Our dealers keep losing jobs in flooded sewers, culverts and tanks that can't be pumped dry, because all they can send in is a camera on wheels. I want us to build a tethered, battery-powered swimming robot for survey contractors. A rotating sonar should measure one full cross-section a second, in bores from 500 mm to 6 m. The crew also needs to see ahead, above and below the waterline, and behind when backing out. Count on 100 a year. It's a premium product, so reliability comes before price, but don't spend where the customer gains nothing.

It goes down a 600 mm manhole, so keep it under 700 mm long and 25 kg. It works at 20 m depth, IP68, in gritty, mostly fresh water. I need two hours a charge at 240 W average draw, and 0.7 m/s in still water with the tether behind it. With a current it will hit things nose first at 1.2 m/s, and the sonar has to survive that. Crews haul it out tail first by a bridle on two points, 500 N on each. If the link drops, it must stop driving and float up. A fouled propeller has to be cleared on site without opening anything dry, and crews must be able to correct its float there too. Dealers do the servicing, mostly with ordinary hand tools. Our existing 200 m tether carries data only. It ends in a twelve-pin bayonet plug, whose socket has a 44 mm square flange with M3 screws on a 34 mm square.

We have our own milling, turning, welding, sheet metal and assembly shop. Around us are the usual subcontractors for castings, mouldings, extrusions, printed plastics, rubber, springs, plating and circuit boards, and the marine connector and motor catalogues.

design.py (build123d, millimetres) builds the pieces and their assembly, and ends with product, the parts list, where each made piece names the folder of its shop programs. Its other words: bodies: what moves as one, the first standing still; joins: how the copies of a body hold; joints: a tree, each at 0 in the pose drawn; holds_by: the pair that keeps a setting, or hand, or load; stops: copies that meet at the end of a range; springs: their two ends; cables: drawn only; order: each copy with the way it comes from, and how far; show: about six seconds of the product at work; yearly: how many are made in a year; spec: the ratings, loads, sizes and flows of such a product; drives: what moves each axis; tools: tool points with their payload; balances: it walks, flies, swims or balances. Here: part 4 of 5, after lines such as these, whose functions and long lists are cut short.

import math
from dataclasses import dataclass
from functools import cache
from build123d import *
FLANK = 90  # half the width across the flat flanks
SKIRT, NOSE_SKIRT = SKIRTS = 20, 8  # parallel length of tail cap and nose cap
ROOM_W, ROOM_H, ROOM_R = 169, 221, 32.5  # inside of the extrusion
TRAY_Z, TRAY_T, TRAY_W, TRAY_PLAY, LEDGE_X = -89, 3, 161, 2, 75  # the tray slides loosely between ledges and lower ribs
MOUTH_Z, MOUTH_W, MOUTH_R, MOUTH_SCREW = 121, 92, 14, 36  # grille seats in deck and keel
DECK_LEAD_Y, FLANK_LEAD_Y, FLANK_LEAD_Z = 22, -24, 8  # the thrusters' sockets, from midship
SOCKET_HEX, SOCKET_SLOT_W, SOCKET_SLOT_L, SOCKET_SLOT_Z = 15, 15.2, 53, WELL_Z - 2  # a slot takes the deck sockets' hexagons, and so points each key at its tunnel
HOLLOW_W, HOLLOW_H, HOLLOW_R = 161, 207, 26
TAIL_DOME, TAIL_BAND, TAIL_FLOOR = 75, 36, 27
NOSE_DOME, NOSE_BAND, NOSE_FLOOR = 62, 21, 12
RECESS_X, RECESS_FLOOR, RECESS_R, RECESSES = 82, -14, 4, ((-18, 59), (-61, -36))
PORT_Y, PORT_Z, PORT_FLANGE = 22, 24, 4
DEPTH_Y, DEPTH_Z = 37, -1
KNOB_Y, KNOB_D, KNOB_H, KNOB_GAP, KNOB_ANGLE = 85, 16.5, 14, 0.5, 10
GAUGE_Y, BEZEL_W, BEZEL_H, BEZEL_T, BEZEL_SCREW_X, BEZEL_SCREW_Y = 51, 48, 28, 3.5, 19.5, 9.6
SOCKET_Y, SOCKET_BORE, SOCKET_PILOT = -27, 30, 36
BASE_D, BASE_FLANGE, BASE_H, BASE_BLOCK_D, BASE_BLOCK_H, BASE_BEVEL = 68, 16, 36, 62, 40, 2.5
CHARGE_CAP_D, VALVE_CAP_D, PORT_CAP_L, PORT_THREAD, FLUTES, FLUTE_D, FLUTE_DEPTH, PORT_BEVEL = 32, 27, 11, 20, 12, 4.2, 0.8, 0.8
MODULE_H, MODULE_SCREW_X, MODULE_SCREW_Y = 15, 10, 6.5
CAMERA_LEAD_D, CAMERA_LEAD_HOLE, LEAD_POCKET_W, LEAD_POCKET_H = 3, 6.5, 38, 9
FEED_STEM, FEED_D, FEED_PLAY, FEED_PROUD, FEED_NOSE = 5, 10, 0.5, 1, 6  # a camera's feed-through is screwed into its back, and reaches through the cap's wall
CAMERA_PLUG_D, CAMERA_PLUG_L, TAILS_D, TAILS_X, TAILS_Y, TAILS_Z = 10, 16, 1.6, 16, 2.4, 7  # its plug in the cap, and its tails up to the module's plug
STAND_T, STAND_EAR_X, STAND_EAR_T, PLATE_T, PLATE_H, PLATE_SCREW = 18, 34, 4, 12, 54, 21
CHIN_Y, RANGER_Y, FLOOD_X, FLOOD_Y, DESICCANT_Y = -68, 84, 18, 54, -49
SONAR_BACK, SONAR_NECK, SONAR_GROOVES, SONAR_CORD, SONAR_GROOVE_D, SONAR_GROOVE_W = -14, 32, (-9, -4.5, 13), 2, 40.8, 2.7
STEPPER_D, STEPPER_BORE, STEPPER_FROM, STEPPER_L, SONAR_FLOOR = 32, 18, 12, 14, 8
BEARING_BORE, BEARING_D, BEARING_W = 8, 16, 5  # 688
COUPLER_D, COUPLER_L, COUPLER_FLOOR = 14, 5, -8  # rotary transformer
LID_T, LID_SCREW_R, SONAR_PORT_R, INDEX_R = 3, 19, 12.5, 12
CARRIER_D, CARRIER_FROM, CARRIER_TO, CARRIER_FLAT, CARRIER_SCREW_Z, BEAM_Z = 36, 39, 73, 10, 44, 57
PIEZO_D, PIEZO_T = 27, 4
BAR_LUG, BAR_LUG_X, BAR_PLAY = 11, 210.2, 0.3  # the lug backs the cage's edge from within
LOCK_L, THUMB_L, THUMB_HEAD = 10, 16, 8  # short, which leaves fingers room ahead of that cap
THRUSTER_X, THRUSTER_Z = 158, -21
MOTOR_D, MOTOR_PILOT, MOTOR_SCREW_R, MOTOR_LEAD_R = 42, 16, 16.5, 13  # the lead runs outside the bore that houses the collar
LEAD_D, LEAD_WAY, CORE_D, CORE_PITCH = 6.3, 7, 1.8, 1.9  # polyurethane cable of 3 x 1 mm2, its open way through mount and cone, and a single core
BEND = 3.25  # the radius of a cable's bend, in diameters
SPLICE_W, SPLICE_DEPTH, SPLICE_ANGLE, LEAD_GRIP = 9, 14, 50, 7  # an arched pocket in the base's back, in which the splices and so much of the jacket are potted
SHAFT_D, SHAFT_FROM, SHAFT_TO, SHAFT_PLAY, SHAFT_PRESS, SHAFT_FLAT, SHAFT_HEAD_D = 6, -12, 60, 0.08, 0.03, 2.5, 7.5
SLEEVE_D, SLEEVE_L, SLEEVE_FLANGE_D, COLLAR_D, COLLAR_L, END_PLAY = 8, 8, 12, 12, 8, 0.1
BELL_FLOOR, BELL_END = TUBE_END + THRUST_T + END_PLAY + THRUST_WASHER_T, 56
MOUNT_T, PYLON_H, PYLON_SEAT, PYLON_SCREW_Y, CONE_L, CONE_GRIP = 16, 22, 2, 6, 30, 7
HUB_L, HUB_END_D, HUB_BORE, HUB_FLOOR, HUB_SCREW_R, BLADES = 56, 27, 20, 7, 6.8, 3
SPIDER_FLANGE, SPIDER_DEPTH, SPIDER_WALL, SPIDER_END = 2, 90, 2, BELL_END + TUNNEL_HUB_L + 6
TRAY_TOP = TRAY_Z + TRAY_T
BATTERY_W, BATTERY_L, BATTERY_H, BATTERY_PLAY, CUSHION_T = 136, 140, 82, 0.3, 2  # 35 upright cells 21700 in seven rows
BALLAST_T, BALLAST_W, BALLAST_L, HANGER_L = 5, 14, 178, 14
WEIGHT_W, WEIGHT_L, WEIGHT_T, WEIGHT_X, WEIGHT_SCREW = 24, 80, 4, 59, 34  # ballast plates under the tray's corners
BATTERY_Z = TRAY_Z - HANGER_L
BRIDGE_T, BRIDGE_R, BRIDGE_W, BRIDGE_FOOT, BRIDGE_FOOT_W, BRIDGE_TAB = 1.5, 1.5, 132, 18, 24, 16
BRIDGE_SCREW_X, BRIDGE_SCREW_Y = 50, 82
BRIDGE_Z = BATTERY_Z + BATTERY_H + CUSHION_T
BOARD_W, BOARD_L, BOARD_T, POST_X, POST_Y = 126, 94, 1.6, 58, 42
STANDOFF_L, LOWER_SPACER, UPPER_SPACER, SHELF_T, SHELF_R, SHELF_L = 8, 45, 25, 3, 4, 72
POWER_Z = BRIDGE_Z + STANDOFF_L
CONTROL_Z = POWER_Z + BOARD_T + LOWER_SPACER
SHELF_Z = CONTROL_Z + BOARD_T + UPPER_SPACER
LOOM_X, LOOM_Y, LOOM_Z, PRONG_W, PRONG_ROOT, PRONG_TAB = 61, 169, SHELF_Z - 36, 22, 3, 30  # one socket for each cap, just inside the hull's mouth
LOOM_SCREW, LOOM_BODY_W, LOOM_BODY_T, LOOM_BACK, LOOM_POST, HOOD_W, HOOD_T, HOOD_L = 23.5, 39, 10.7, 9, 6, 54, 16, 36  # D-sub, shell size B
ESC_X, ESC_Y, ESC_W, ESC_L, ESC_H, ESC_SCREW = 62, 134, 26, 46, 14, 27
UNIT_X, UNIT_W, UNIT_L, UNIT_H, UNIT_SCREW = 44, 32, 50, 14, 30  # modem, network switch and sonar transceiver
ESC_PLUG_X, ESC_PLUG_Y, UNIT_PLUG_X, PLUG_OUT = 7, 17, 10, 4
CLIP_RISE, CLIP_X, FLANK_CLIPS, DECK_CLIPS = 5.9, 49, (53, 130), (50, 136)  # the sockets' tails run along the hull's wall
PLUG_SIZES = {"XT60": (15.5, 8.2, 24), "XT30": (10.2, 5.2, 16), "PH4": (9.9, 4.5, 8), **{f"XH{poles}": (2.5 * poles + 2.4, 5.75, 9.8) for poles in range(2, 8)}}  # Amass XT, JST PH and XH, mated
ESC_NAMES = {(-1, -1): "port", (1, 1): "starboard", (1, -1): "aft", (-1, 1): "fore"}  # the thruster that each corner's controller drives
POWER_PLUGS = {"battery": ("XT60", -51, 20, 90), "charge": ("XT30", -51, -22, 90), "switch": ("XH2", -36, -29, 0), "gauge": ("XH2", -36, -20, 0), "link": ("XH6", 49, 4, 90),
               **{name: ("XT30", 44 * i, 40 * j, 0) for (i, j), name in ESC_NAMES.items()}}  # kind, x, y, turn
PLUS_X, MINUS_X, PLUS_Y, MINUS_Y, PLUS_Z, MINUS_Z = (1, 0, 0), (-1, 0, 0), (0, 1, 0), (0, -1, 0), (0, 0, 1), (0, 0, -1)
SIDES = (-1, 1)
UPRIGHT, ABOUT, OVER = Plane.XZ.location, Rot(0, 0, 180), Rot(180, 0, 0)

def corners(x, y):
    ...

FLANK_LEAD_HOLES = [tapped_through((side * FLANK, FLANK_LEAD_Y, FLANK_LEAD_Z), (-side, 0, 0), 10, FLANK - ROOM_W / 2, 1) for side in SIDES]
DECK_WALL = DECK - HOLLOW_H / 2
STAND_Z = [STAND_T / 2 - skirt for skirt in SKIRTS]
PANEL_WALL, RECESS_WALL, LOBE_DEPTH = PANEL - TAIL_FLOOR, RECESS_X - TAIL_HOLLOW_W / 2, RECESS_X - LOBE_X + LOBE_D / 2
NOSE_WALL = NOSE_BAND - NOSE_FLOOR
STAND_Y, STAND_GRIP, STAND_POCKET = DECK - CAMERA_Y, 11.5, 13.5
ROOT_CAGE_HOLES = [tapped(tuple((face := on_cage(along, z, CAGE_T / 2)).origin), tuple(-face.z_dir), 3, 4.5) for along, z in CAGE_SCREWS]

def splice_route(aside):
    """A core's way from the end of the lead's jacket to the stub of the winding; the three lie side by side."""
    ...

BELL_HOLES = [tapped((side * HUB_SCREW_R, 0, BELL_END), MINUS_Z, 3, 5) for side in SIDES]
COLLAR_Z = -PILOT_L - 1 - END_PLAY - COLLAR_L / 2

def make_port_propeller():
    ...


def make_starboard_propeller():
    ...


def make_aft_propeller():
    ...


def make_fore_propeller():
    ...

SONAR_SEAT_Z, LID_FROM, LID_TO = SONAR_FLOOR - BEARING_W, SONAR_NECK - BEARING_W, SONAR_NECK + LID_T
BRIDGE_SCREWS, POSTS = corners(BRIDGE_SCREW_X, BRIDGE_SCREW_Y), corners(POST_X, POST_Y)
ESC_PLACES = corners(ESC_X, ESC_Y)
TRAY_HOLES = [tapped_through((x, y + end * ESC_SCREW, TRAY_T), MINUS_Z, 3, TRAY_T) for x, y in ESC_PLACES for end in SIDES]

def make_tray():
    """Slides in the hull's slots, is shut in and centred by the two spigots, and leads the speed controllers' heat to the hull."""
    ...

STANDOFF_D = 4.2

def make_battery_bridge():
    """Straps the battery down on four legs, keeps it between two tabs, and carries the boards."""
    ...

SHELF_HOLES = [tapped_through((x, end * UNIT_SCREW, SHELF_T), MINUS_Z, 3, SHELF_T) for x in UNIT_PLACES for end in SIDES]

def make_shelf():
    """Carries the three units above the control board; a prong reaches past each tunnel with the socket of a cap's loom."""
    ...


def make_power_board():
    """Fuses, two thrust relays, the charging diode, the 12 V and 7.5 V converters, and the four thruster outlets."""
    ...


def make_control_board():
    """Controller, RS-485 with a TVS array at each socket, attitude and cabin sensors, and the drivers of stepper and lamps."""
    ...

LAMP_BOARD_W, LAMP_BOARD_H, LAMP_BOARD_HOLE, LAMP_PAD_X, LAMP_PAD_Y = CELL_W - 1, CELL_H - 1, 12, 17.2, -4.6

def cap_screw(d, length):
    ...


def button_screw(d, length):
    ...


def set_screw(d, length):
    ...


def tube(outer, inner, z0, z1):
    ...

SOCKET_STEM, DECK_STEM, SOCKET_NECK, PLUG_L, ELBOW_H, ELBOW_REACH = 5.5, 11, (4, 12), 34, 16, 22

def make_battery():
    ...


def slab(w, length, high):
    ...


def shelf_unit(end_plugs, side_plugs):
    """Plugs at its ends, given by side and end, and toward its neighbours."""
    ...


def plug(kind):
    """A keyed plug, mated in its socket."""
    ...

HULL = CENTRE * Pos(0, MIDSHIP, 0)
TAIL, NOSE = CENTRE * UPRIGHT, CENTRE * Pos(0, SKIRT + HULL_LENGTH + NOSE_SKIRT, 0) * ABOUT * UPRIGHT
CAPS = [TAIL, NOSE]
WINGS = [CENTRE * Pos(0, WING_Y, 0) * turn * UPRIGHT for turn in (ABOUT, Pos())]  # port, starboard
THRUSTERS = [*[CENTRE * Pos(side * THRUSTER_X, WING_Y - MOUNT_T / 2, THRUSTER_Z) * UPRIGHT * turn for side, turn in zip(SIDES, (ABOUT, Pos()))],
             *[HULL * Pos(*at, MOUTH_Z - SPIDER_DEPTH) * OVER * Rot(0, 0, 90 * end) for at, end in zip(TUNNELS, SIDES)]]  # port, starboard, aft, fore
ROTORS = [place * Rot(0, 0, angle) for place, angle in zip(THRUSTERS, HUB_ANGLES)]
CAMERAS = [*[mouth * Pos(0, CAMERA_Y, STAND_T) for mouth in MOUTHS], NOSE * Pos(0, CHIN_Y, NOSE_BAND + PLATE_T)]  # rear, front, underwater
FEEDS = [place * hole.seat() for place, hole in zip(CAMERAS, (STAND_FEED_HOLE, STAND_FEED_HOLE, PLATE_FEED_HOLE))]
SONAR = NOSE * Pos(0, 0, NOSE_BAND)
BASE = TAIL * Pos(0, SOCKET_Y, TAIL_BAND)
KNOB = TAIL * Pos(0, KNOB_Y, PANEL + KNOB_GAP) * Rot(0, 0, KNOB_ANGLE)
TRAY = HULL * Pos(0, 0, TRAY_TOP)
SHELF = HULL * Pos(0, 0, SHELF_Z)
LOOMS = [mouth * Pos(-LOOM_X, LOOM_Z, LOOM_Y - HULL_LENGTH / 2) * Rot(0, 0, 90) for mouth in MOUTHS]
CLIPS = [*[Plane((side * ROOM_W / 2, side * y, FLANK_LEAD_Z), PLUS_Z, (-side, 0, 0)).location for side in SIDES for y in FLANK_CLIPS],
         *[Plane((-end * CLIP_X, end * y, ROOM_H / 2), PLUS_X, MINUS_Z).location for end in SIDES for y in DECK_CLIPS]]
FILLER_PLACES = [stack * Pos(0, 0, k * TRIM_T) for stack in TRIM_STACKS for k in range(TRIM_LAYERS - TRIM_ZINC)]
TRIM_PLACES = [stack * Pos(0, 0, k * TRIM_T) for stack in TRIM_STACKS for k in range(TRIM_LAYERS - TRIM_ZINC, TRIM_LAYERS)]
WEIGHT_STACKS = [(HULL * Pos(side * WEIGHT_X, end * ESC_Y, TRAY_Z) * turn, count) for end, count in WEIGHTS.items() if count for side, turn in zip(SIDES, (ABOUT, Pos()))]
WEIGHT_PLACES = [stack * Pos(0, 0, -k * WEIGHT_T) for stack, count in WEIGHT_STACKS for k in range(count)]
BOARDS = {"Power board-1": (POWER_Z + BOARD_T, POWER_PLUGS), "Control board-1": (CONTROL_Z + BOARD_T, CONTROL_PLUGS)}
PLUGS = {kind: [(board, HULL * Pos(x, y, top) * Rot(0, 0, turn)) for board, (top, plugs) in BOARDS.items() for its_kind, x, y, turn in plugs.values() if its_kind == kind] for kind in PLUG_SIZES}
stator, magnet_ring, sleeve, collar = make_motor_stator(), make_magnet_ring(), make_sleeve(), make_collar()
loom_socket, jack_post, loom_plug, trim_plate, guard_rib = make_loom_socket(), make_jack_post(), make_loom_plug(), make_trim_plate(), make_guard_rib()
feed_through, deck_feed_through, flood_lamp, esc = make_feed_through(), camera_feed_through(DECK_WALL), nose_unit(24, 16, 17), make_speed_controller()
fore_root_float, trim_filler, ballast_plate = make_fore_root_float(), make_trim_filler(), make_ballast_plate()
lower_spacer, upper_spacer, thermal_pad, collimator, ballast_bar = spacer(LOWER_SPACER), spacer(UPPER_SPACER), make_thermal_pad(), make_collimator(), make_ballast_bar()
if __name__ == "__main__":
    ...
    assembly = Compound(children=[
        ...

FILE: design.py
        *[place * Pos(0, 0, COLLAR_Z) * collar for place in ROTORS],  # Shaft collar
        *[place * Pos(-SHAFT_FLAT - 4, 0, COLLAR_Z) * Rot(0, -90, 0) * set_screw(4, 4) for place in ROTORS],  # Collar screw
        ROTORS[0] * Pos(0, 0, BELL_END) * make_port_propeller(),  # Port propeller-1
        ROTORS[1] * Pos(0, 0, BELL_END) * make_starboard_propeller(),  # Starboard propeller-1
        ROTORS[2] * Pos(0, 0, BELL_END) * make_aft_propeller(),  # Aft propeller-1
        ROTORS[3] * Pos(0, 0, BELL_END) * make_fore_propeller(),  # Fore propeller-1
        *[place * hole.seat(HUB_FLOOR) * cap_screw(3, 12) for place in ROTORS for hole in BELL_HOLES],  # Propeller screw

        HULL * Pos(0, 0, TRAY_Z) * make_tray(),  # Tray-1
        *[HULL * Pos(*at, BATTERY_Z) * tube(8, 4.3, 0, HANGER_L) for at in BRIDGE_SCREWS],  # Hanger
        *[HULL * Pos(side * BRIDGE_SCREW_X, 0, BATTERY_Z) * ballast_bar for side in SIDES],  # Ballast bar
        *[place * ballast_plate for place in WEIGHT_PLACES],  # Ballast plate
        *[stack * Pos(0, end * WEIGHT_SCREW, -count * WEIGHT_T) * OVER * button_screw(4, 16) for stack, count in WEIGHT_STACKS for end in SIDES],  # Ballast screw
        HULL * Pos(0, 0, BATTERY_Z) * make_battery(),  # Battery-1
        HULL * Pos(0, 0, BATTERY_Z + BATTERY_H) * slab(100, 70, CUSHION_T + 1),  # Battery cushion-1
        TRAY * make_battery_bridge(),  # Battery bridge-1
        *[TRAY * Pos(*at, BRIDGE_T) * cap_screw(4, 25) for at in BRIDGE_SCREWS],  # Bridge screw
        *[TRAY * Pos(x, y) * (ABOUT if y < 0 else Pos()) * esc for x, y in ESC_PLACES],  # Speed controller
        *[HULL * Pos(0, 0, TRAY_Z) * hole.seat(3) * cap_screw(3, 6) for hole in TRAY_HOLES],  # Controller screw
        *[HULL * Pos(*at, BRIDGE_Z) * tube(STANDOFF_D, 3, 0, STANDOFF_L) for at in POSTS],  # Standoff
        HULL * Pos(0, 0, POWER_Z) * make_power_board(),  # Power board-1
        *[HULL * Pos(*at, POWER_Z + BOARD_T) * lower_spacer for at in POSTS],  # Lower spacer
        HULL * Pos(0, 0, CONTROL_Z) * make_control_board(),  # Control board-1
        *[HULL * Pos(*at, CONTROL_Z + BOARD_T) * upper_spacer for at in POSTS],  # Upper spacer
        SHELF * make_shelf(),  # Shelf-1
        *[SHELF * Pos(*at, SHELF_T) * cap_screw(3, 8) for at in POSTS],  # Shelf screw
        SHELF * Pos(-UNIT_X, 0, SHELF_T) * shelf_unit([(-1, -1), (1, -1)], [1]),  # Tether modem-1
        SHELF * Pos(0, 0, SHELF_T) * shelf_unit(corners(1, 1), SIDES),  # Network switch-1
        SHELF * Pos(UNIT_X, 0, SHELF_T) * shelf_unit([(-1, -1), (-1, 1)], [-1]),  # Sonar transceiver-1
        *[SHELF * hole.seat(3) * cap_screw(3, 6) for hole in SHELF_HOLES],  # Unit screw
        *[place * loom_socket for place in LOOMS],  # Loom socket
        *[place * Pos(side * LOOM_SCREW, 0) * jack_post for place in LOOMS for side in SIDES],  # Jack post
        *[place * loom_plug for place in LOOMS],  # Loom plug
        *[place * plug("XT60") for _, place in PLUGS["XT60"]],  # Plug XT60
        *[place * plug("XT30") for _, place in PLUGS["XT30"]],  # Plug XT30
        *[place * plug("PH4") for _, place in PLUGS["PH4"]],  # Plug PH4
        *[place * plug("XH2") for _, place in PLUGS["XH2"]],  # Plug XH2
        *[place * plug("XH3") for _, place in PLUGS["XH3"]],  # Plug XH3
        *[place * plug("XH4") for _, place in PLUGS["XH4"]],  # Plug XH4
        *[place * plug("XH5") for _, place in PLUGS["XH5"]],  # Plug XH5
        *[place * plug("XH6") for _, place in PLUGS["XH6"]],  # Plug XH6
        *[place * plug("XH7") for _, place in PLUGS["XH7"]],  # Plug XH7
    ])


# ================================================================ the product
ALUMINIUM, STAINLESS, DUPLEX = "aluminium 6061-T6", "stainless steel 316", "stainless steel 2205"
HULL_GREY, BRIGHT, BLACK_ANODISED, BLACK = "#b4b6b8 anodised aluminium", "aluminium", "#1c1c1e anodised aluminium", "black plastic"
DRIVEN = ["port propeller", "starboard propeller", "aft propeller", "fore propeller"]


def made(name, material, finish):
    return {name: {"folder": name.lower().replace(" ", "_"), "material": material, "finish": finish}}


def steel(spec):
    return {"bought": spec, "material": STAINLESS, "finish": "stainless steel"}


def seal(spec):
    return {"bought": spec, "material": "rubber NBR", "finish": "black rubber"}


def unit_of(spec, grams, finish, *threads, material=None):
    return {"bought": spec, "grams": grams, "finish": finish, **({"threads": list(threads)} if threads else {}), **({"material": material} if material else {})}


def thread(d, pitch, z0, z1, male=True, x=0):
    return {"male": male, "d": d, "pitch": pitch, "from": [x, 0, z0], "to": [x, 0, z1]}


def cross(length):
    return {**steel(f"countersunk cross-head screw M2.5 x {length}, ISO 7046, A4"), "threads": [thread(2.5, 0.45, -1.1, -length)]}


SOCKET = "bayonet socket, 12 pins, IP68, 44 mm flange"
SWITCH = "sealed rotary switch with detents, off-on, 30 V 3 A, M10 x 1 bush with O-ring"
GAUGE_UNIT = "battery gauge, 7S, four bars, 30 V 5 mA"
MOTOR = "frameless brushless outrunner motor 39 x 23, nine potted teeth, twelve coated magnets, 24 V 180 W"
STEPPER = "frameless stepper motor 32 x 14, 0.9 degree, 12 V 0.4 A"
TRANSFORMER = "rotary transformer 14 mm, 2.25 MHz"
pieces = {
    **made("Hull", ALUMINIUM, HULL_GREY), **made("Tail cap", ALUMINIUM, HULL_GREY), **made("Nose cap", ALUMINIUM, HULL_GREY),
    **made("Tunnel liner", "acetal (POM)", BLACK), **made("Tunnel spider", "PA12", BLACK), **made("Tunnel grille", STAINLESS, "stainless steel"),
    **made("Socket base", ALUMINIUM, BRIGHT), **made("Latch block", "acetal (POM)", BLACK), **made("Latch spring", "stainless steel 304", "stainless steel"),
    **made("Latch pin", STAINLESS, "stainless steel"), **made("Latch knob", STAINLESS, "stainless steel"),
    **made("Gauge bezel", ALUMINIUM, BLACK_ANODISED), **made("Gauge pane", "acrylic", "clear"), **made("Power knob", "acetal (POM)", BLACK),
    **made("Charge cap", ALUMINIUM, BRIGHT), **made("Valve cap", ALUMINIUM, BRIGHT),
    **made("Guard rail", STAINLESS, "stainless steel"), **made("Rail foot", STAINLESS, "stainless steel"),
    **made("Camera housing", ALUMINIUM, BRIGHT), **made("Lens retainer", ALUMINIUM, BRIGHT), **made("Camera stand", ALUMINIUM, BRIGHT),
    **made("Camera plate", ALUMINIUM, BRIGHT), **made("Visor", STAINLESS, "stainless steel"),
    **made("Sonar body", ALUMINIUM, BLACK_ANODISED), **made("Sonar lid", ALUMINIUM, BRIGHT), **made("Sonar spindle", STAINLESS, "stainless steel"),
    **made("Transducer carrier", "PVC", "grey plastic"), **made("Sonar dome", "PVC", "dark grey plastic"),
    **made("Guard ring", STAINLESS, "stainless steel"), **made("Guard rib", DUPLEX, "stainless steel"), **made("Guard shield", STAINLESS, "stainless steel"),
    **made("Wing root", ALUMINIUM, HULL_GREY), **made("Cage front", STAINLESS, "stainless steel"),
    **made("Cage", STAINLESS, "stainless steel"),  # quarter-hard sheet of 500 MPa yield, as the robot is lifted by its cages
    # rigid closed-cell PVC foam of 100 kg/m3 under a black skin
    **made("Float", "foam", "#1a1a1a plastic"), **made("Root float", "foam", "#1a1a1a plastic"), **made("Fore root float", "foam", "#1a1a1a plastic"),
    **made("Guard bar", STAINLESS, "stainless steel"), **made("Lock block", STAINLESS, "stainless steel"), **made("Pylon", ALUMINIUM, BLACK_ANODISED),
    **made("Motor base", ALUMINIUM, BLACK_ANODISED), **made("Rotor bell", ALUMINIUM, BLACK_ANODISED), **made("Motor shaft", STAINLESS, "stainless steel"),
    **made("Motor cone", "PA12", BLACK), **made("Port propeller", "PA12", BLACK), **made("Starboard propeller", "PA12", BLACK),
    **made("Aft propeller", "PA12", BLACK), **made("Fore propeller", "PA12", BLACK), **made("Thrust bush", "acetal (POM)", "#d8d2b8 plastic"),
    **made("Tray", "aluminium 5052-H32", BRIGHT), **made("Battery bridge", "aluminium 5052-H32", BRIGHT), **made("Shelf", "aluminium 5052-H32", BRIGHT),
    **made("Ballast bar", "mild steel S235", "zinc steel"), **made("Ballast plate", "mild steel S235", "zinc steel"),
    **made("Trim plate", "zinc", "zinc steel"), **made("Trim filler", "PP", BLACK),
    **made("Power board", "FR4", "green"), **made("Control board", "FR4", "green"), **made("Lamp board", "FR4", "white"),

    # Every O-ring goes in with silicone grease.
    "Main seal": seal("O-ring 224 x 3, NBR 70"), "Liner keel seal": seal("ORING 84x2.5"), "Liner deck seal": seal("ORING 86x2.5"),
    "Base seal": seal("ORING 39x1.5"), "Socket seal": seal("ORING 33x1.5"),
    "Pane seal": seal("O-ring 26.5 x 1.5, NBR 70"), "Lens seal": seal("ORING 13.5x1.5"), "Housing seal": seal("O-ring 40 x 1.5, NBR 70"),
    "Camera lead seal": seal("ORING 12x1.5"), "Sonar seal": seal("O-ring 40 x 2, NBR 70"), "Cap gasket": seal("self-adhesive gasket disc 18.6 x 4, NBR 50"),
    "Index lead sleeve": {"bought": "split silicone grommet sleeve 2 x 3 x 8", "material": "silicone", "finish": "black rubber"},
    "Lead potting": {"bought": "polyurethane cable potting resin, 4 ml", "material": "resin", "finish": BLACK},
    "Guard buffer": {"bought": "rubber buffer 50 x 14, CR 50 Shore A, with moulded-in stainless washer for M4", "material": "rubber CR", "finish": "black rubber"},
    # Every screw, eye bolt and threaded unit goes in wet with sealing threadlocker; where stainless meets aluminium, the zinc trim plates waste in its place.
    **{name: steel(spec) for name, spec in {
        "Cap screw": "ISO4762 M4x10", "Deck grille screw": "ISO7380 M4x8", "Keel grille screw": "ISO7380 M4x6", "Earthing screw": "ISO7380 M3x5",
        "Flank screw": "ISO7380 M4x8", "Buffer screw": "ISO7380 M4x8", "Ballast screw": "ISO7380 M4x16", "Deck socket nut": "ISO4035 M10x1",
        "Trim screw": "ISO10642 M4x14", "Hanger": "spacer tube 8 x 4.3 x 14, A4", "Thrust washer": "ground thrust washer 6 x 22 x 2, A4",
        "Base screw": "ISO4762 M5x16", "Socket screw": "ISO4762 M3x8", "Latch block screw": "ISO4762 M3x12", "Latch knob screw": "ISO4762 M3x16",
        "Gauge screw": "ISO4762 M2.5x5", "Knob screw": "ISO4026 M3x6", "Rail screw": "ISO4762 M4x20", "Module screw": "ISO4762 M2x20",
        "Stand back screw": "ISO4762 M3x16", "Stand foot screw": "ISO4762 M4x10", "Visor screw": "ISO4762 M3x6", "Plate back screw": "ISO4762 M3x12",
        "Plate screw": "ISO4762 M4x12", "Lid screw": "ISO4762 M2.5x8", "Carrier screw": "ISO4026 M3x8", "Dome screw": "ISO4762 M3x12",
        "Sonar screw": "ISO4762 M4x20", "Root screw": "ISO4762 M4x14", "Float screw": "ISO4762 M4x40", "Float washer": "large washer M4, ISO 7093",
        "Cage screw": "ISO7380 M3x6", "Pylon screw": "ISO4762 M4x14", "Motor screw": "ISO4762 M3x30", "Collar screw": "ISO4026 M4x4",
        "Propeller screw": "ISO4762 M3x12", "Bridge screw": "ISO4762 M4x25", "Controller screw": "ISO4762 M3x6", "Shelf screw": "ISO4762 M3x8",
        "Unit screw": "ISO4762 M3x6", "Float spacer": "spacer tube 6 x 4.2 x 32, A4", "Standoff": "STANDOFF M3x8"}.items()},
    "Bezel screw": cross(8), "Retainer screw": cross(6),
    "Oil plug": {**steel("sealing screw M5 x 6 with O-ring under its head"), "threads": [thread(5, 0.8, 0, -6)]},
    "Eye bolt": {**steel("lifting eye bolt M8 x 13, DIN 580, A4"), "threads": [thread(8, 1.25, 0, -13)]},
    "Thumb screw": unit_of("thumb screw M4 x 16, A4, with locking patch and black knurled head", 4, BLACK, thread(4, 0.7, 0, -THUMB_L), material=STAINLESS),
    "Shaft collar": {**steel("set collar 6 x 12 x 8, DIN 705, A4"), "threads": [{"male": False, "d": 4, "pitch": 0.7, "from": [-COLLAR_D / 2, 0, 0], "to": [-SHAFT_D / 2, 0, 0]}]},
    **{name: unit_of(f"hexagon spacer M3 x {length}, male-female", length / 5, "brass", thread(3, 0.5, 0, -6), thread(3, 0.5, length, length - 8, False), material="brass C360")
       for name, length in (("Lower spacer", LOWER_SPACER), ("Upper spacer", UPPER_SPACER))},
    "Thruster socket": unit_of("underwater bulkhead socket, 3 poles 15 A, M10 x 1 with O-ring, with tails of 1 mm2", 9, BLACK_ANODISED,
                               thread(10, 1, 0, -SOCKET_STEM), thread(12, 1, *SOCKET_NECK), material=ALUMINIUM),
    "Deck socket": unit_of("underwater bulkhead socket, 3 poles 15 A, M10 x 1 x 11 for a lock nut, with O-ring, with tails of 1 mm2", 10, BLACK_ANODISED,
                           thread(10, 1, 0, -DECK_STEM), thread(12, 1, *SOCKET_NECK), material=ALUMINIUM),
    **{f"{shape.capitalize()} plug": unit_of(f"underwater {shape} plug, 3 poles 15 A, with locking ring M12 x 1, moulded on its cable", 9, BLACK, thread(12, 1, *SOCKET_NECK, male=False))
       for shape in ("straight", "elbow")},
    "Wire clip": unit_of("self-adhesive nylon clip for three wires", 0.5, "white plastic"),
    "Loom socket": unit_of("D-sub socket, 44 poles 3 A, shell size B", 10, "zinc steel"),
    "Loom plug": unit_of("D-sub plug, 44 poles 3 A, in a side-entry hood with two thumb screws", 24, "grey plastic",
                         *[thread(3, 0.5, LOOM_POST, 2.5, x=side * LOOM_SCREW) for side in SIDES]),
    "Jack post": unit_of("D-sub jack post M3", 0.8, "brass", thread(3, 0.5, 1, -SHELF_T - 1), thread(3, 0.5, LOOM_POST, 1.5, False), material="brass C360"),
    **{name: unit_of(f"pressure-tight feed-through socket, 8 pins 1 A, M8 x 1 with O-ring, {wall + FEED_PROUD:g} mm body, with plugged tails", grams, "stainless steel",
                     thread(8, 1, 0, -FEED_STEM), thread(8, 1, wall + FEED_PROUD, wall + FEED_PROUD + FEED_NOSE))
       for name, wall, grams in (("Deck feed-through", DECK_WALL, 11), ("Chin feed-through", NOSE_WALL, 7))},
    "Camera plug": unit_of("keyed plug, 8 pins 1 A, with locking ring M8 x 1, moulded on its cable", 3, BLACK, thread(8, 1, 0, FEED_NOSE, male=False)),
    "Tether socket": unit_of(SOCKET, 110, "stainless steel", material=STAINLESS), "Socket insert": unit_of(SOCKET, 15, "#b5801c plastic"),
    "Power switch": unit_of(SWITCH, 14, "stainless steel", thread(10, 1, 0, PANEL_WALL)), "Switch spindle": unit_of(SWITCH, 4, "stainless steel"),
    "Battery gauge": unit_of(GAUGE_UNIT, 6, BLACK), "Gauge bars": unit_of(GAUGE_UNIT, 0.2, "#c8c8c8 plastic"),
    "Charging socket": unit_of("charging socket 29.4 V 8 A, IP68, M16 x 1.5, with O-rings", 30, "stainless steel",
                               thread(16, 1.5, 0, -RECESS_WALL - 6), thread(PORT_THREAD, 1, PORT_FLANGE, PORT_FLANGE + 5), material=STAINLESS),
    "Gas valve": unit_of("self-closing vacuum, fill and relief valve, lets off at 0.5 bar, M16 x 1.5, with O-rings", 28, "stainless steel",
                         thread(16, 1.5, 0, -RECESS_WALL - 2), thread(PORT_THREAD, 1, PORT_FLANGE, PORT_FLANGE + 5), material=STAINLESS),
    "Depth sensor": unit_of("pressure sensor 0 to 5 bar, I2C, 3.3 V 5 mA, M10 x 1 with O-ring", 16, "blackened steel", thread(10, 1, 0, -RECESS_WALL - 6), material=STAINLESS),
    "Ranging transducer": unit_of("underwater ranging sensor, RS-485, 12 V 0.3 W, M16 x 1.5 with O-ring", 30, BLACK, thread(16, 1.5, 0, -NOSE_WALL - 3)),
    "Flood lamp": unit_of("underwater LED lamp 12 V 2 W, M16 x 1.5 with O-ring", 22, "clear", thread(16, 1.5, 0, -NOSE_WALL - 3)),
    "Camera module": unit_of("network camera module, 2 megapixels, 12 V 1.5 W", 12, BLACK),
    "Thermal pad": {"bought": "die-cut thermal gap pad 2 mm, ultra-soft, 3 W/mK", "material": "silicone", "finish": "grey plastic"},
    "Lens window": {"bought": "toughened glass disc 18 x 2", "material": "glass", "finish": "clear"},
    "Lamp window": {"bought": "toughened glass disc 9 x 3", "material": "glass", "finish": "clear"},
    "Collimator": {"bought": "LED collimator 6.8 x 6", "material": "acrylic", "finish": "clear"},
    "Oil cushion": {"bought": "closed-cell nitrile foam pad 24 x 22 x 5", "material": "foam", "finish": "black rubber"},
    "Motor stator": unit_of(MOTOR, 80, "copper"), "Magnet ring": unit_of(MOTOR, 55, "stainless steel"),
    "Sleeve bearing": {"bought": "flanged polymer sleeve bearing 6 x 8 x 8, water-lubricated, grooved flange, bore E10 once pressed in", "material": "acetal (POM)", "finish": "#d8d2b8 plastic"},
    "Stepper stator": unit_of(STEPPER, 38, "copper"), "Stepper rotor": unit_of(STEPPER, 17, "steel"),
    "Transformer stator": unit_of(TRANSFORMER + ", fixed half", 3, "dark grey plastic"), "Transformer rotor": unit_of(TRANSFORMER + ", turning half", 2, "dark grey plastic"),
    "Bearing inner ring": {"bought": "BEARING 688"}, "Bearing outer ring": {"bought": "BEARING 688"},
    "Feed-through": unit_of("glass-sealed feed-through, 8 pins, M8 x 1 with O-ring", 5, "stainless steel", thread(8, 1, 0, -5)),
    "Index switch": unit_of("Hall switch 3.3 V 5 mA", 0.2, BLACK), "Index magnet": {"bought": "MAGNET 3x2"},
    "Sonar transducer": unit_of("piezoceramic transducer disc 27 x 4, 2.25 MHz, backed, with correcting layer", 12, "brass"),
    "Sonar oil": unit_of("light mineral oil ISO VG 10, degassed, 45 ml", 38, "clear", material="mineral oil"),  # 0.05 Pa s at 0 C: under 1 mN m of drag
    "Battery": unit_of("lithium-ion battery pack 7S5P, 25.2 V 25 Ah 60 A, with protection board and thermistor", 3000, "#2456a8 plastic"),
    "Battery cushion": {"bought": "self-adhesive foam pad 100 x 70 x 3", "material": "foam", "finish": "black rubber"},
    "Speed controller": unit_of("sensorless reversing speed controller, 30 V 20 A", 32, BLACK_ANODISED),
    "Tether modem": unit_of("power-line modem with Ethernet and RS-485 ports, 12 V 2.5 W", 32, BRIGHT),
    "Network switch": unit_of("embedded five-port Ethernet switch, 12 V 1 W", 28, BRIGHT),
    "Sonar transceiver": unit_of("sonar transceiver 2.25 MHz with Ethernet, 12 V 3 W", 45, BRIGHT),
    "Desiccant": unit_of("self-adhesive silica gel cartridge 60 x 24 x 12", 15, "white plastic"),
    **{f"Plug {kind}": unit_of(f"keyed connector {kind}, board socket and plug", round(w * length * high / 600, 1), "#e0b020 plastic" if "XT" in kind else "white plastic")
       for kind, (w, length, high) in PLUG_SIZES.items()},
}


def world(place, *at):
    return [round(v, 3) for v in (place * Pos(*at)).position]


def heading(place, way):
    return [round(v, 5) for v in (place * Pos(way)).position - place.position]


def copies(name, count, set_number=0):
    """The names of one set of copies."""
    return [f"{name}-{set_number * count + k + 1}" for k in range(count)]


def one(name, k=0):
    return f"{name}-{k + 1}"


def put(names, place, way, travel=30, **more):
    return {"put": [names] if isinstance(names, str) else names, "from": heading(place, way), "travel": travel, **more}


def led(names, place, *moves):
    """In by several straight moves, which are given from its place outward."""
    return {"put": [names], "path": [heading(place, move) for move in moves]}


def first(*names):
    return {"put": list(names)}


def plugs_on(board):
    return [one(f"Plug {kind}", k) for kind, places in PLUGS.items() for k, (its_board, _) in enumerate(places) if its_board == board]


def stretched(names):
    """O-rings are stretched over their seat into the groove."""
    return {"put": names, "in_place": "opened"}


def group(name, *steps):
    return {"group": name, "steps": list(steps)}


def thruster_steps(k):
    place, rotor = THRUSTERS[k], ROTORS[k]
    mount = one("Pylon", k) if k < 2 else one("Tunnel spider", k - 2)
    return [group(f"rotor {k + 1}", first(one("Rotor bell", k)), put(one("Motor shaft", k), place, PLUS_Z, 80), put(one("Thrust washer", k), place, MINUS_Z, 70),
                  put(one("Magnet ring", k), place, MINUS_Z, 60)),
            group(f"motor {k + 1}", first(one("Motor base", k)), put(one("Motor stator", k), place, PLUS_Z, 35),
                  {"put": [one("Lead potting", k)], "in_place": "poured"},  # with the base's back uppermost, once the lead's cores are soldered to the winding, sleeved and laid in
                  put(one("Thrust bush", k), place, PLUS_Z, 15), put(one("Sleeve bearing", k), place, MINUS_Z, 15), put(f"@rotor {k + 1}", place, PLUS_Z, 65),
                  put(one("Shaft collar", k), place, MINUS_Z, 15),  # set to 0.1 mm of end play, and set again as the bush wears
                  put(one("Collar screw", k), rotor, MINUS_X, 10), put(one(DRIVEN[k].capitalize()), place, PLUS_Z, 15), put(copies("Propeller screw", 2, k), place, PLUS_Z, 75)),
            group(f"thruster {k + 1}", first(mount), put(f"@motor {k + 1}", place, PLUS_Z, SPIDER_END + 15), put(one("Motor cone", k), place, MINUS_Z, SPIDER_DEPTH),
                  put(copies("Motor screw", 2, k), place, MINUS_Z, SPIDER_DEPTH + 15))]


def camera_steps(k):
    place = CAMERAS[k]
    back, screws = (one("Camera stand", k), copies("Stand back screw", 4, k)) if k < 2 else ("Camera plate-1", copies("Plate back screw", 4))
    feed = one("Deck feed-through", k) if k < 2 else "Chin feed-through-1"
    visor = [put(one("Visor", k), place, PLUS_Y), *[put(one("Visor screw", 2 * k + i), place, (side, 0, 0), 12) for i, side in enumerate(SIDES)]] if k < 2 else []
    return [group(f"camera front {k + 1}", first(one("Camera housing", k)), put(copies("Lamp window", 2, k), place, PLUS_Z, 10), put(copies("Collimator", 2, k), place, MINUS_Z),
                  put(one("Lens seal", k), place, PLUS_Z, 10), put(one("Lens window", k), place, PLUS_Z, 10), put(one("Lens retainer", k), place, PLUS_Z, 10),
                  put(copies("Retainer screw", 4, k), place, PLUS_Z, 12)),
            group(f"camera {k + 1}", first(back), put(feed, FEEDS[k], PLUS_Z, 10), put(one("Housing seal", k), place, PLUS_Z, 10), put(one("Camera module", k), place, PLUS_Z, 10),
                  put(one("Lamp board", k), place, PLUS_Z, 15), put(copies("Module screw", 2, k), place, PLUS_Z), put(one("Thermal pad", k), place, PLUS_Z, 15),
                  put(f"@camera front {k + 1}", place, PLUS_Z), put(screws, place, MINUS_Z), *visor, put(one("Camera lead seal", k), FEEDS[k], PLUS_Z, 35))]


def wing_steps(k):
    wing = WINGS[k]
    return [group(f"wing {k + 1}", first(one("Wing root", k)), put([one("Root float", k), one("Fore root float", k)], wing, MINUS_X, 15),
                  put(f"@thruster {k + 1}", wing, PLUS_X, 10), put(copies("Pylon screw", 2, k), wing, MINUS_X, 20)),
            group(f"cage {k + 1}", first(one("Cage", k)), put(one("Cage front", k), HULL, PLUS_Y, 10)),
            group(f"guard {k + 1}", first(one("Guard bar", k)), put(one("Lock block", k), HULL, PLUS_Z, 10)),
            put(f"@wing {k + 1}", wing, PLUS_X), put(copies("Root screw", 6, k), wing, PLUS_X, 20), put(one("Straight plug", k), wing, PLUS_X, 20), put(one("Float", k), wing, PLUS_Y, 80),
            put(copies("Float spacer", 2, k), wing, PLUS_X, 90), put(copies("Float washer", 2, k), wing, PLUS_X, 60), put(copies("Float screw", 2, k), wing, PLUS_X, 100),
            put(f"@cage {k + 1}", HULL, PLUS_Y, 240),
            *[put(copies("Cage screw", 4, 2 * k + i), wing, tuple(-Vector(ROOT_CAGE_HOLES[4 * i].way)), 12) for i in (0, 1)],
            led(f"@guard {k + 1}", HULL, (0, -BAR_LUG - 3, 0), (SIDES[k] * 130, 0, 0)), led(one("Thumb screw", k), TAIL, (0, 0, THUMB_L + 0.5), (SIDES[k] * 20, 0, 0))]


def tunnel_steps(k):
    return [put(one("Tunnel grille", 2 + k), HULL, MINUS_Z, 15), put(copies("Keel grille screw", 4, k), HULL, MINUS_Z, 15), put(f"@liner {k + 1}", HULL, PLUS_Z, 250),
            put(f"@thruster {k + 3}", HULL, PLUS_Z, SPIDER_DEPTH + SPIDER_END + 10), led(one("Tunnel grille", k), HULL, (0, 0, 3), (0, SIDES[k] * 45, 0)),
            put(copies("Deck grille screw", 4, k), HULL, PLUS_Z, 15), put(one("Elbow plug", k), HULL, PLUS_Z, 15)]


def cap_steps(k, name):
    return [put(one("Loom plug", k), CAPS[k], PLUS_Z, 40), put(name, CAPS[k], PLUS_Z, 60), *[put(copies("Cap screw", 4, 2 * k + i), HULL, (0, 0, up), 20) for i, up in enumerate(SIDES)],
            *[put(one("Flank screw", 2 * k + i), HULL, (side, 0, 0), 15) for i, side in enumerate(SIDES)]]


def trim_steps():
    return [*[put(one(name, k), place, PLUS_Z, 15) for name, places in (("Trim filler", FILLER_PLACES), ("Trim plate", TRIM_PLACES)) for k, place in enumerate(places)],
            put(copies("Trim screw", 4), HULL, MINUS_Z, 20), *[put(copies("Trim screw", 2, 2 + k), HULL, (side, 0, 0), 20) for k, side in enumerate(SIDES)]]


# Service: the wings stay on, and an angled key reaches the tail's flank screws from aft, through the wing roots. Each cap is levered off and parted at its loom plug;
# the four phase plugs are pulled in the hull's mouths; the fore thruster is unplugged and lifted out, its liner is drawn with an inside puller, and the chassis slides out forward.
order = [
    *[step for k in range(4) for step in thruster_steps(k)],
    *[step for k in range(3) for step in camera_steps(k)],
    group("sonar spindle", first("Sonar spindle-1"), put("Stepper rotor-1", SONAR, PLUS_Z, 45), put(["Bearing inner ring-1", "Bearing outer ring-1"], SONAR, MINUS_Z, 15),
          put(["Bearing inner ring-2", "Bearing outer ring-2"], SONAR, PLUS_Z), put("Transformer rotor-1", SONAR, MINUS_Z, 10)),
    group("sonar carrier", first("Transducer carrier-1"), put("Sonar transducer-1", SONAR, PLUS_X, 10), put("Index magnet-1", SONAR, MINUS_Z, 10),
          put("Oil cushion-1", SONAR, MINUS_X, 10)),
    group("sonar guard", first("Guard ring-1"), put(copies("Guard rib", 3), SONAR, PLUS_Z, 10), put("Guard shield-1", SONAR, PLUS_Z, 10),
          put("Guard buffer-1", SONAR, PLUS_Z, 10), put("Buffer screw-1", SONAR, PLUS_Z, 20)),
    group("sonar", first("Sonar body-1"), stretched(copies("Sonar seal", 3)), put(copies("Feed-through", 2), SONAR, MINUS_Z, 15), put("Transformer stator-1", SONAR, PLUS_Z, 45),
          put("Stepper stator-1", SONAR, PLUS_Z), put("@sonar spindle", SONAR, PLUS_Z, 40), put("Sonar lid-1", SONAR, PLUS_Z), put(copies("Lid screw", 3), SONAR, PLUS_Z, 15),
          put(["Index lead sleeve-1", "Index switch-1"], SONAR, PLUS_Z, 10), put("@sonar carrier", SONAR, PLUS_Z, 15), put("Carrier screw-1", SONAR, MINUS_X, 15),
          put("Sonar dome-1", SONAR, PLUS_Z, 75), put("@sonar guard", SONAR, PLUS_Z, 75), put(copies("Dome screw", 2), SONAR, PLUS_Z, 100),
          {"put": ["Sonar oil-1"], "in_place": "poured"},  # dome down and under vacuum, in by one port while the air leaves by the other
          put(copies("Oil plug", 2), SONAR, MINUS_Z, 12)),
    group("latch", first("Latch block-1"), put("Latch spring-1", BASE, PLUS_Z, 35), put("Latch pin-1", BASE, PLUS_Z), put("Latch knob-1", BASE, MINUS_X, 10),
          put("Latch knob screw-1", BASE, MINUS_X, 25)),
    group("socket base", first("Socket base-1"), put("@latch", BASE, MINUS_X, 15), put(copies("Latch block screw", 2), BASE, MINUS_X, 20), put("Base seal-1", BASE, MINUS_Z, 10)),
    group("rail", first("Guard rail-1"), put("Rail foot-1", TAIL, PLUS_X, 15), put("Rail foot-2", TAIL, MINUS_X, 15)),
    group("tail", first("Tail cap-1"), stretched(copies("Main seal", 2)), put(["Battery gauge-1", "Gauge bars-1"], TAIL, MINUS_Z, 80), put(copies("Gauge screw", 2), TAIL, MINUS_Z, 80),
          put("Pane seal-1", TAIL, PLUS_Z, 10), put("Gauge pane-1", TAIL, PLUS_Z, 10), put("Gauge bezel-1", TAIL, PLUS_Z, 10), put(copies("Bezel screw", 4), TAIL, PLUS_Z, 15),
          put(["Power switch-1", "Switch spindle-1"], TAIL, MINUS_Z, 95), put("Power knob-1", TAIL, PLUS_Z, 15), put("Knob screw-1", KNOB, MINUS_Y, 12),
          put("@socket base", TAIL, PLUS_Z, 50), put(copies("Base screw", 4), TAIL, PLUS_Z, 45), put("Socket seal-1", TAIL, PLUS_Z, 10),
          put(["Tether socket-1", "Socket insert-1"], TAIL, PLUS_Z, 40), put(copies("Socket screw", 4), TAIL, PLUS_Z),
          put(["Charging socket-1", "Depth sensor-1"], TAIL, MINUS_X), put("Gas valve-1", TAIL, PLUS_X), put("Earthing screw-1", TAIL, MINUS_X, 15),
          put(copies("Eye bolt", 2), TAIL, PLUS_Z, 40), put("@rail", TAIL, PLUS_Y), put(copies("Rail screw", 2), TAIL, PLUS_Z, 25),
          put("@camera 1", TAIL, PLUS_Y, 35), put(copies("Stand foot screw", 2), TAIL, PLUS_Y, 15), put("Camera plug-1", FEEDS[0], PLUS_Z, 15)),
    group("nose", first("Nose cap-1"), stretched(copies("Main seal", 2, 1)), put(["Ranging transducer-1", *copies("Flood lamp", 2)], NOSE, PLUS_Z, 50),
          put("@sonar", NOSE, PLUS_Z, 60), put(copies("Sonar screw", 4), NOSE, PLUS_Z, 105), put("@camera 3", NOSE, PLUS_Z, 40), put(copies("Plate screw", 4), NOSE, PLUS_Z),
          put("@camera 2", NOSE, PLUS_Y, 35), put(copies("Stand foot screw", 2, 1), NOSE, PLUS_Y, 15), *[put(one("Camera plug", k), FEEDS[k], PLUS_Z, 15) for k in (1, 2)],
          put("Desiccant-1", NOSE, MINUS_Z, 80)),
    group("charge cap", first("Charge cap-1"), put("Cap gasket-1", TAIL, PLUS_X, 12)),
    group("bridge", first("Battery bridge-1"), put(copies("Standoff", 4), HULL, MINUS_Z, 15), put("Battery cushion-1", HULL, MINUS_Z, 90)),
    *[group(board, first(board), put(plugs_on(board), HULL, PLUS_Z, 10)) for board in BOARDS],
    group("shelf", first("Shelf-1"), *[step for k, place in enumerate(LOOMS) for step in (put(one("Loom socket", k), place, PLUS_Z, 15), put(copies("Jack post", 2, k), place, PLUS_Z, 15))]),
    group("chassis", first("Tray-1"), *[put(one("Ballast plate", k), HULL, MINUS_Z, 10) for k in range(len(WEIGHT_PLACES))],  # as many as the weighed hull asks
          put(copies("Ballast screw", 2 * len(WEIGHT_STACKS)), HULL, MINUS_Z, 20), put(copies("Hanger", 4), HULL, MINUS_Z, 10), put(copies("Ballast bar", 2), HULL, MINUS_Z, 10),
          put("Battery-1", HULL, PLUS_Z, 25), put("@bridge", HULL, PLUS_Z, 90), put(copies("Bridge screw", 4), HULL, PLUS_Z, 30),
          put(copies("Speed controller", 4), HULL, PLUS_Z, 10), put(copies("Controller screw", 8), HULL, PLUS_Z, 20),
          put("@Power board-1", HULL, PLUS_Z, 10), put(copies("Lower spacer", 4), HULL, PLUS_Z, 15), put("@Control board-1", HULL, PLUS_Z, 10),
          put(copies("Upper spacer", 4), HULL, PLUS_Z, 15), put("@shelf", HULL, PLUS_Z, 70), put(copies("Shelf screw", 4), HULL, PLUS_Z, 15),
          put(["Tether modem-1", "Network switch-1", "Sonar transceiver-1"], HULL, PLUS_Z, 10), put(copies("Unit screw", 6), HULL, PLUS_Z, 20)),

    *[group(f"liner {k + 1}", first(one("Tunnel liner", k)), stretched([one("Liner keel seal", k), one("Liner deck seal", k)])) for k in (0, 1)],
    first("Hull-1"),
    *[put(one("Thruster socket", k), HULL * hole.seat(), PLUS_Z, 20) for k, hole in enumerate(FLANK_LEAD_HOLES)],
    put(copies("Deck socket", 2), HULL, PLUS_Z, 20), put(copies("Deck socket nut", 2), HULL, MINUS_Z, 15),
    *[put(one("Wire clip", k), HULL * place, PLUS_Z, 10) for k, place in enumerate(CLIPS)],
    *tunnel_steps(0), put("@chassis", HULL, PLUS_Y, 390), *cap_steps(0, "@tail"), *tunnel_steps(1), *cap_steps(1, "@nose"),
    put("@charge cap", TAIL, MINUS_X, 15), put("Valve cap-1", TAIL, PLUS_X, 15),  # after the leak test, a fill of dry gas to 0.3 bar and the first charge
    *wing_steps(0), *wing_steps(1), *trim_steps(),  # trimmed in a tank
]


# ================================================================ cables
RED, BLUE, GREY, LEAD = "#c0281e plastic", "#2456a8 plastic", "grey plastic", "black rubber"
LANE_FROM, LANE_TO, LANE_Z, LANE_PITCH, LOOM_PITCH = 72, 140, 51, 4, 5  # seven leads pass each tunnel, tied one above another under the shelf's prong
BOW_Y, BOW_Z, BOW_PITCH = -55, -22, 4.6  # in a cap they hang in a bow, from this depth in the hull's mouth, which lets it stand 100 mm off while its plug is done up
UNIT_Z, UNIT_END, CORES = SHELF_Z + SHELF_T + UNIT_H / 2, UNIT_L / 2 + PLUG_OUT, ((RED, -CORE_PITCH), (LEAD, 0), (BLUE, CORE_PITCH))


def cable(d, finish, *route, body="hull"):
    """Straight runs between the route's corners, which are given from midship, joined by bends."""
    points = [Vector(point) for point in route]
    ways = [(b - a).normalized() for a, b in zip(points, points[1:])]
    through = [(points[0], ways[0])]
    for corner, before, after in zip(points[1:], ways, ways[1:]):
        back = BEND * d * math.tan(math.radians(before.get_angle(after)) / 2)
        through += [(corner - before * back, before), (corner + after * back, after)]
    return {"d": d, "finish": finish, "through": [[body, world(HULL, *at), heading(HULL, tuple(way))] for at, way in [*through, (points[-1], ways[-1])]]}


def within(place, *points):
    return [world(HULL.inverse() * place, *point) for point in points]


def from_plug(board, name, z, aside=0):
    """Up out of a plug on a board, to the height z."""
    top, plugs = BOARDS[f"{board} board-1"]
    kind, x, y, _ = plugs[name]
    return [(x, y + aside, top + PLUG_SIZES[kind][2]), (x, y + aside, z)]


def from_unit(unit, side, end, y):
    """Out of a plug at an end of the modem (-1), the switch (0) or the transceiver (1), as far as y."""
    x = unit * UNIT_X + side * UNIT_PLUG_X
    return [(x, end * UNIT_END, UNIT_Z), (x, end * y, UNIT_Z)]


def to_controller(side, end, k, z, aside=(0, 0)):
    """From the height z down into a speed controller's plug: -1 supply, 0 phases, 1 signal."""
    x, y = side * (ESC_X + k * ESC_PLUG_X + aside[0]), end * (ESC_Y + (-ESC_PLUG_Y if k else ESC_PLUG_Y) + aside[1])
    return [(x, y, z), (x, y, TRAY_TOP + ESC_H + PLUG_OUT)]


def to_loom(end, k):
    """Past a tunnel into the back of its loom socket, as lead k from the top."""
    z = LOOM_Z + (3 - k) * LOOM_PITCH
    return [(end * LOOM_X, end * y, high) for y, high in ((LANE_FROM, LANE_Z - k * LANE_PITCH), (LANE_TO, z), (LOOM_Y - LOOM_BACK, z))]


def in_cap(cap, k, x, *route, bow=BOW_Y, aside=0):
    """Down out of the loom plug's hood as lead k, across to x, and on; a point without a depth keeps the lead's own."""
    points = [(-LOOM_X, LOOM_Z - HOOD_W / 2), (-LOOM_X, bow), (x, bow), *route]
    return within(cap, *[(*point, BOW_Z - SKIRTS[CAPS.index(cap)] + k * BOW_PITCH + aside)[:3] for point in points])


def to_back(cap, k, x, y, z, aside=0):
    """From the loom plug to the back of a unit in a cap's floor."""
    return in_cap(cap, k, x, (x, y - aside), (x, y - aside, z), aside=aside)


def from_stator(k, beyond):
    """Out of the potting in the motor's base, and along the open way in mount and cone."""
    return within(THRUSTERS[k], (MOTOR_LEAD_R, 0, LEAD_GRIP), (MOTOR_LEAD_R, 0, -beyond))


def to_module(z):
    """Along the pocket behind a camera module at the depth z, and up into the plug at its side."""
    return [(0, TAILS_Y, z), (TAILS_X, TAILS_Y, z), (TAILS_X, TAILS_Y, TAILS_Z)]


def to_lamp_board(side, z):
    """Along that pocket at the depth z, and past the module."""
    return [(side * TAILS_X, 0, z), (side * TAILS_X, 0, 4), (side * LAMP_PAD_X, side * LAMP_PAD_Y, 11), (side * LAMP_PAD_X, side * LAMP_PAD_Y, MODULE_H)]


# Rails: 25.2 V (21 to 29.4), 60 A from the battery by two leads of 4 mm2, fused on the power board.
#   Charge: 5 A from the socket joins it through a 10 A fuse and blocking diodes, so that the socket's pins are dead.
#     Its lead has four cores of 0.25 mm2 for each pole, and each core a 3 A contact of its own in the tail's loom plug.
#   Thrust: relays K1 and K2 each feed two speed controllers, each through 15 A; at 21 V one takes 8.6 A rated and 11.5 A peak, and all four 46 A.
#     Three phases of 1 mm2 run on to each motor, by a socket in the hull, and are spliced to its winding in the potting.
#   Switched: 25.2 V, 3 A through the power switch to gauge, relay coils and two converters.
#   12 V, 2 A, shared out by the control board: modem, network switch, sonar transceiver, three cameras, ranging sensor, flood lamps, and the stepper's A4988.
#   7.5 V, 2 A: three lamp boards, which each limit themselves to 0.65 A, through the control board's transistor.
#   3.3 V, 0.1 A on the control board: controller, attitude and cabin sensors, depth sensor, index switch.
# Each camera's lead has eight cores, which meet in its loom: two pairs from the network switch, and 12 V and the lamp's pair from the control board.
# The two flood lamps share one pair from the control board, and part at the nose's loom plug.
# Signals: a pulse lead to each speed controller; RS-485 to modem, transceiver and ranging sensor; Ethernet from cameras, transceiver and
#   modem to the network switch; one pair from the modem to the tether socket; coax through the rotary transformer to the transducer.
# Stop: the controller holds K1 and K2 only while the reel's stop button is out and the link is alive; the power switch drops them too.
STEM_Y, PLUG_REACH, CLIP_Z, DECK_STEM_Z = STAND_Y + FEED_STEM, FEED_PROUD + CAMERA_PLUG_L, ROOM_H / 2 - CLIP_RISE, SOCKET_SLOT_Z - DECK_STEM
cables = [
    # on the chassis
    *[cable(4, finish, *from_plug("Power", "battery", 28, aside), *[(x, POWER_PLUGS["battery"][2] + aside, z) for x, z in ((-81.5, 28), (-81.5, -47), (-BATTERY_W / 2, -47))])
      for finish, aside in ((RED, 3.6), (LEAD, -3.6))],
    *[cable(4, RED, *from_plug("Power", name, 20), *to_controller(*corner, -1, 20)) for corner, name in ESC_NAMES.items()],
    *[cable(2.5, GREY, *from_plug("Control", name, 55.5), (side * (ESC_X + ESC_PLUG_X), end * 60, 55.5), *to_controller(side, end, 1, 55.5)) for (side, end), name in ESC_NAMES.items()],
    cable(3.5, RED, *from_plug("Power", "link", 12), (72, 4, 12), (72, 4, 58.5), *from_plug("Control", "link", 58.5)[::-1]),
    *[cable(3, GREY, *from_plug("Control", name, UNIT_Z), from_unit(unit, side, -1, 0)[0]) for name, unit, side in (("modem", -1, 1), ("network", 0, 1), ("transceiver", 1, -1))],
    *[cable(3.5, BLUE, *[(side * x, 0, UNIT_Z) for x in (UNIT_W / 2 + PLUG_OUT, UNIT_X - UNIT_W / 2 - PLUG_OUT)]) for side in SIDES],
    cable(3, BLUE, *from_unit(-1, -1, -1, 36), (-44, -52, 62), *to_loom(-1, 0)),
    cable(3, BLUE, *from_unit(0, -1, -1, 45), *to_loom(-1, 1)),
    *[cable(3, GREY, *from_plug("Control", name, z), *to_loom(-1, k)) for name, z, k in (("depth", 61, 2), ("rear camera", 61, 3))],
    *[cable(d, RED, *from_plug("Power", name, z), *to_loom(-1, k)) for d, name, z, k in ((2.5, "gauge", 32, 4), (3, "switch", 27, 5))],
    cable(4, RED, *from_plug("Power", "charge", 25), (-51, -52, 25), *to_loom(-1, 6)),
    cable(3, LEAD, *from_unit(1, -1, 1, 42), *to_loom(1, 0)),
    *[cable(3, BLUE, *from_unit(0, side, 1, 45), *to_loom(1, k)) for side, k in ((1, 1), (-1, 2))],
    *[cable(d, GREY, *from_plug("Control", name, z), *to_loom(1, k)) for d, name, z, k in ((3.5, "sonar", 66.5, 3), (3, "ranger", 62, 4), (3, "floods", 61.5, 5), (3, "front cameras", 61, 6))],
    # to the thrusters: the sockets' tails inside, and each motor's own lead outside
    *[cable(CORE_D, finish, *[(side * x, y, FLANK_LEAD_Z + k) for x, y in ((FLANK - SOCKET_STEM, FLANK_LEAD_Y), (ROOM_W / 2 - CLIP_RISE, FLANK_LEAD_Y),
                                                                         (ROOM_W / 2 - CLIP_RISE, side * (ESC_Y + ESC_PLUG_Y + k)))], *to_controller(side, side, 0, -45, (0, k)))
      for side in SIDES for finish, k in CORES],
    *[cable(CORE_D, finish, *[(-end * x, end * y, z) for x, y, z in ((0, DECK_LEAD_Y - k, DECK_STEM_Z), (0, DECK_LEAD_Y - k, DECK_STEM_Z - 7.5), (CLIP_X + k, DECK_LEAD_Y - k, CLIP_Z),
                                                                    (CLIP_X + k, ESC_Y + ESC_PLUG_Y, CLIP_Z))], *to_controller(-end, end, 0, -45, (k, 0)))
      for end in SIDES for finish, k in CORES],
    *[cable(LEAD_D, LEAD, *from_stator(k, MOUNT_T + CONE_L), *[(side * x, FLANK_LEAD_Y, FLANK_LEAD_Z) for x in (THRUSTER_X + MOTOR_LEAD_R, FLANK + PLUG_L)]) for k, side in enumerate(SIDES)],
    *[cable(LEAD_D, LEAD, *from_stator(2 + k, SOCKET_SLOT_Z + ELBOW_H - MOUTH_Z + SPIDER_DEPTH), (0, end * (DECK_LEAD_Y + ELBOW_REACH), SOCKET_SLOT_Z + ELBOW_H)) for k, end in enumerate(SIDES)],
    *[cable(CORE_D, finish, *within(place, *splice_route(aside))) for place in THRUSTERS for finish, aside in CORES],
    # in the caps
    *[cable(CAMERA_LEAD_D, BLUE, *in_cap(cap, 0, 32, (32, 58, z), (0, 66, z), (0, HOLLOW_H / 2 - PLUG_REACH, z))) for cap, z in zip(CAPS, STAND_Z)],
    cable(3, RED, *to_back(TAIL, 1, -7, KNOB_Y, TAIL_FLOOR - 16)),
    cable(2.5, RED, *to_back(TAIL, 2, 0, GAUGE_Y, TAIL_FLOOR - 5)),
    cable(3, BLUE, *to_back(TAIL, 3, 0, SOCKET_Y, TAIL_BAND + BASE_H - 14)),
    *[cable(d, finish, *in_cap(TAIL, k, x, (x, y, z), (RECESS_WALL + 6 - RECESS_X, y, z)))
      for d, finish, k, x, y, z in ((3, GREY, 4, -38, DEPTH_Y, DEPTH_Z), (4, RED, 6, -30, PORT_Y, PORT_Z))],
    cable(CAMERA_LEAD_D, BLUE, *in_cap(NOSE, 1, 0, (0, CHIN_Y, NOSE_FLOOR - PLUG_REACH), bow=CHIN_Y)),
    *[cable(d, finish, *to_back(NOSE, k, x, 0, NOSE_BAND + SONAR_BACK - 5)) for d, finish, k, x in ((3.5, GREY, 2, SONAR_PORT_R), (3, LEAD, 3, 0))],
    *[cable(1.6, finish, *to_back(NOSE, k, side * FLOOD_X, FLOOD_Y, NOSE_FLOOR - 3, aside)) for side, k in ((1, 4), (-1, 5)) for finish, aside in ((RED, 0.85), (LEAD, -0.85))],
    cable(3, GREY, *to_back(NOSE, 6, -6, RANGER_Y - 2, NOSE_FLOOR - 3)),
    # in the cameras: each feed-through's tails, six cores to the module and two to the lamp board
    *[cable(TAILS_D, BLUE, *within(place, (0, STEM_Y, -STAND_T / 2), *to_module(-STAND_T / 2))) for place in CAMERAS[:2]],
    cable(TAILS_D, BLUE, *within(CAMERAS[2], (0, TAILS_Y, FEED_STEM - PLATE_T), *to_module(-1.7))),
    *[cable(1, finish, *within(place, (side * 2.2, STEM_Y, -STAND_T / 2), (side * 2.2, 0, -STAND_T / 2), *to_lamp_board(side, -STAND_T / 2)))
      for place in CAMERAS[:2] for side, finish in zip(SIDES, (RED, LEAD))],
    *[cable(1, finish, *within(CAMERAS[2], (side * 2.2, 0, FEED_STEM - PLATE_T), (side * 2.2, 0, -2.5), *to_lamp_board(side, -2.5))) for side, finish in zip(SIDES, (RED, LEAD))],
    # in the sonar head; the transducer's lead is potted in the spindle, and the resin is no piece
    cable(1.8, RED, *within(SONAR, (SONAR_PORT_R, -0.6, SONAR_BACK + 5), (SONAR_PORT_R, -0.6, SONAR_FLOOR + 0.5), (SONAR_PORT_R, -2.6, STEPPER_FROM))),
    cable(0.9, GREY, *within(SONAR, (INDEX_R + 0.3, 0.9, SONAR_BACK + 5), (INDEX_R + 0.3, 0.9, STEPPER_FROM + 2), (INDEX_R, 0, LID_FROM - 3), (INDEX_R, 0, LID_TO + 3.6),
                              (5, INDEX_R, LID_TO + 0.8), (2, INDEX_R, LID_TO + 0.8))),
    *[cable(0.6, finish, *within(SONAR, (3, y, SONAR_BACK + 5), (3, y, COUPLER_FLOOR))) for finish, y in ((RED, 0.35), (LEAD, -0.35))],
    *[cable(0.6, finish, *within(SONAR, (-BEARING_BORE / 2, y, 0), (0, y, 0), (0, y, BEAM_Z), (CARRIER_FLAT - PIEZO_T, y, BEAM_Z)), body="sonar rotor") for finish, y in ((RED, 0.35), (LEAD, -0.35))],
]

product = {
    "name": "Silver Shark No. 1 sonar inspection robot",
    "yearly": 100,
    "pieces": pieces,
    "bodies": {
        "hull": ["Hull-1"],
        **{name: [*[one(piece, k) for piece in ("Rotor bell", "Magnet ring", "Thrust washer", "Motor shaft", "Shaft collar", "Collar screw")],
                  one(name.capitalize()), *copies("Propeller screw", 2, k)] for k, name in enumerate(DRIVEN)},
        "sonar rotor": ["Sonar spindle-1", "Stepper rotor-1", "Transformer rotor-1", *copies("Bearing inner ring", 2), "Transducer carrier-1", "Sonar transducer-1", "Index magnet-1",
                        "Oil cushion-1", "Carrier screw-1"],
        "power knob": ["Power knob-1", "Switch spindle-1", "Knob screw-1"],
        "latch": ["Latch pin-1", "Latch knob-1", "Latch knob screw-1"],
    },
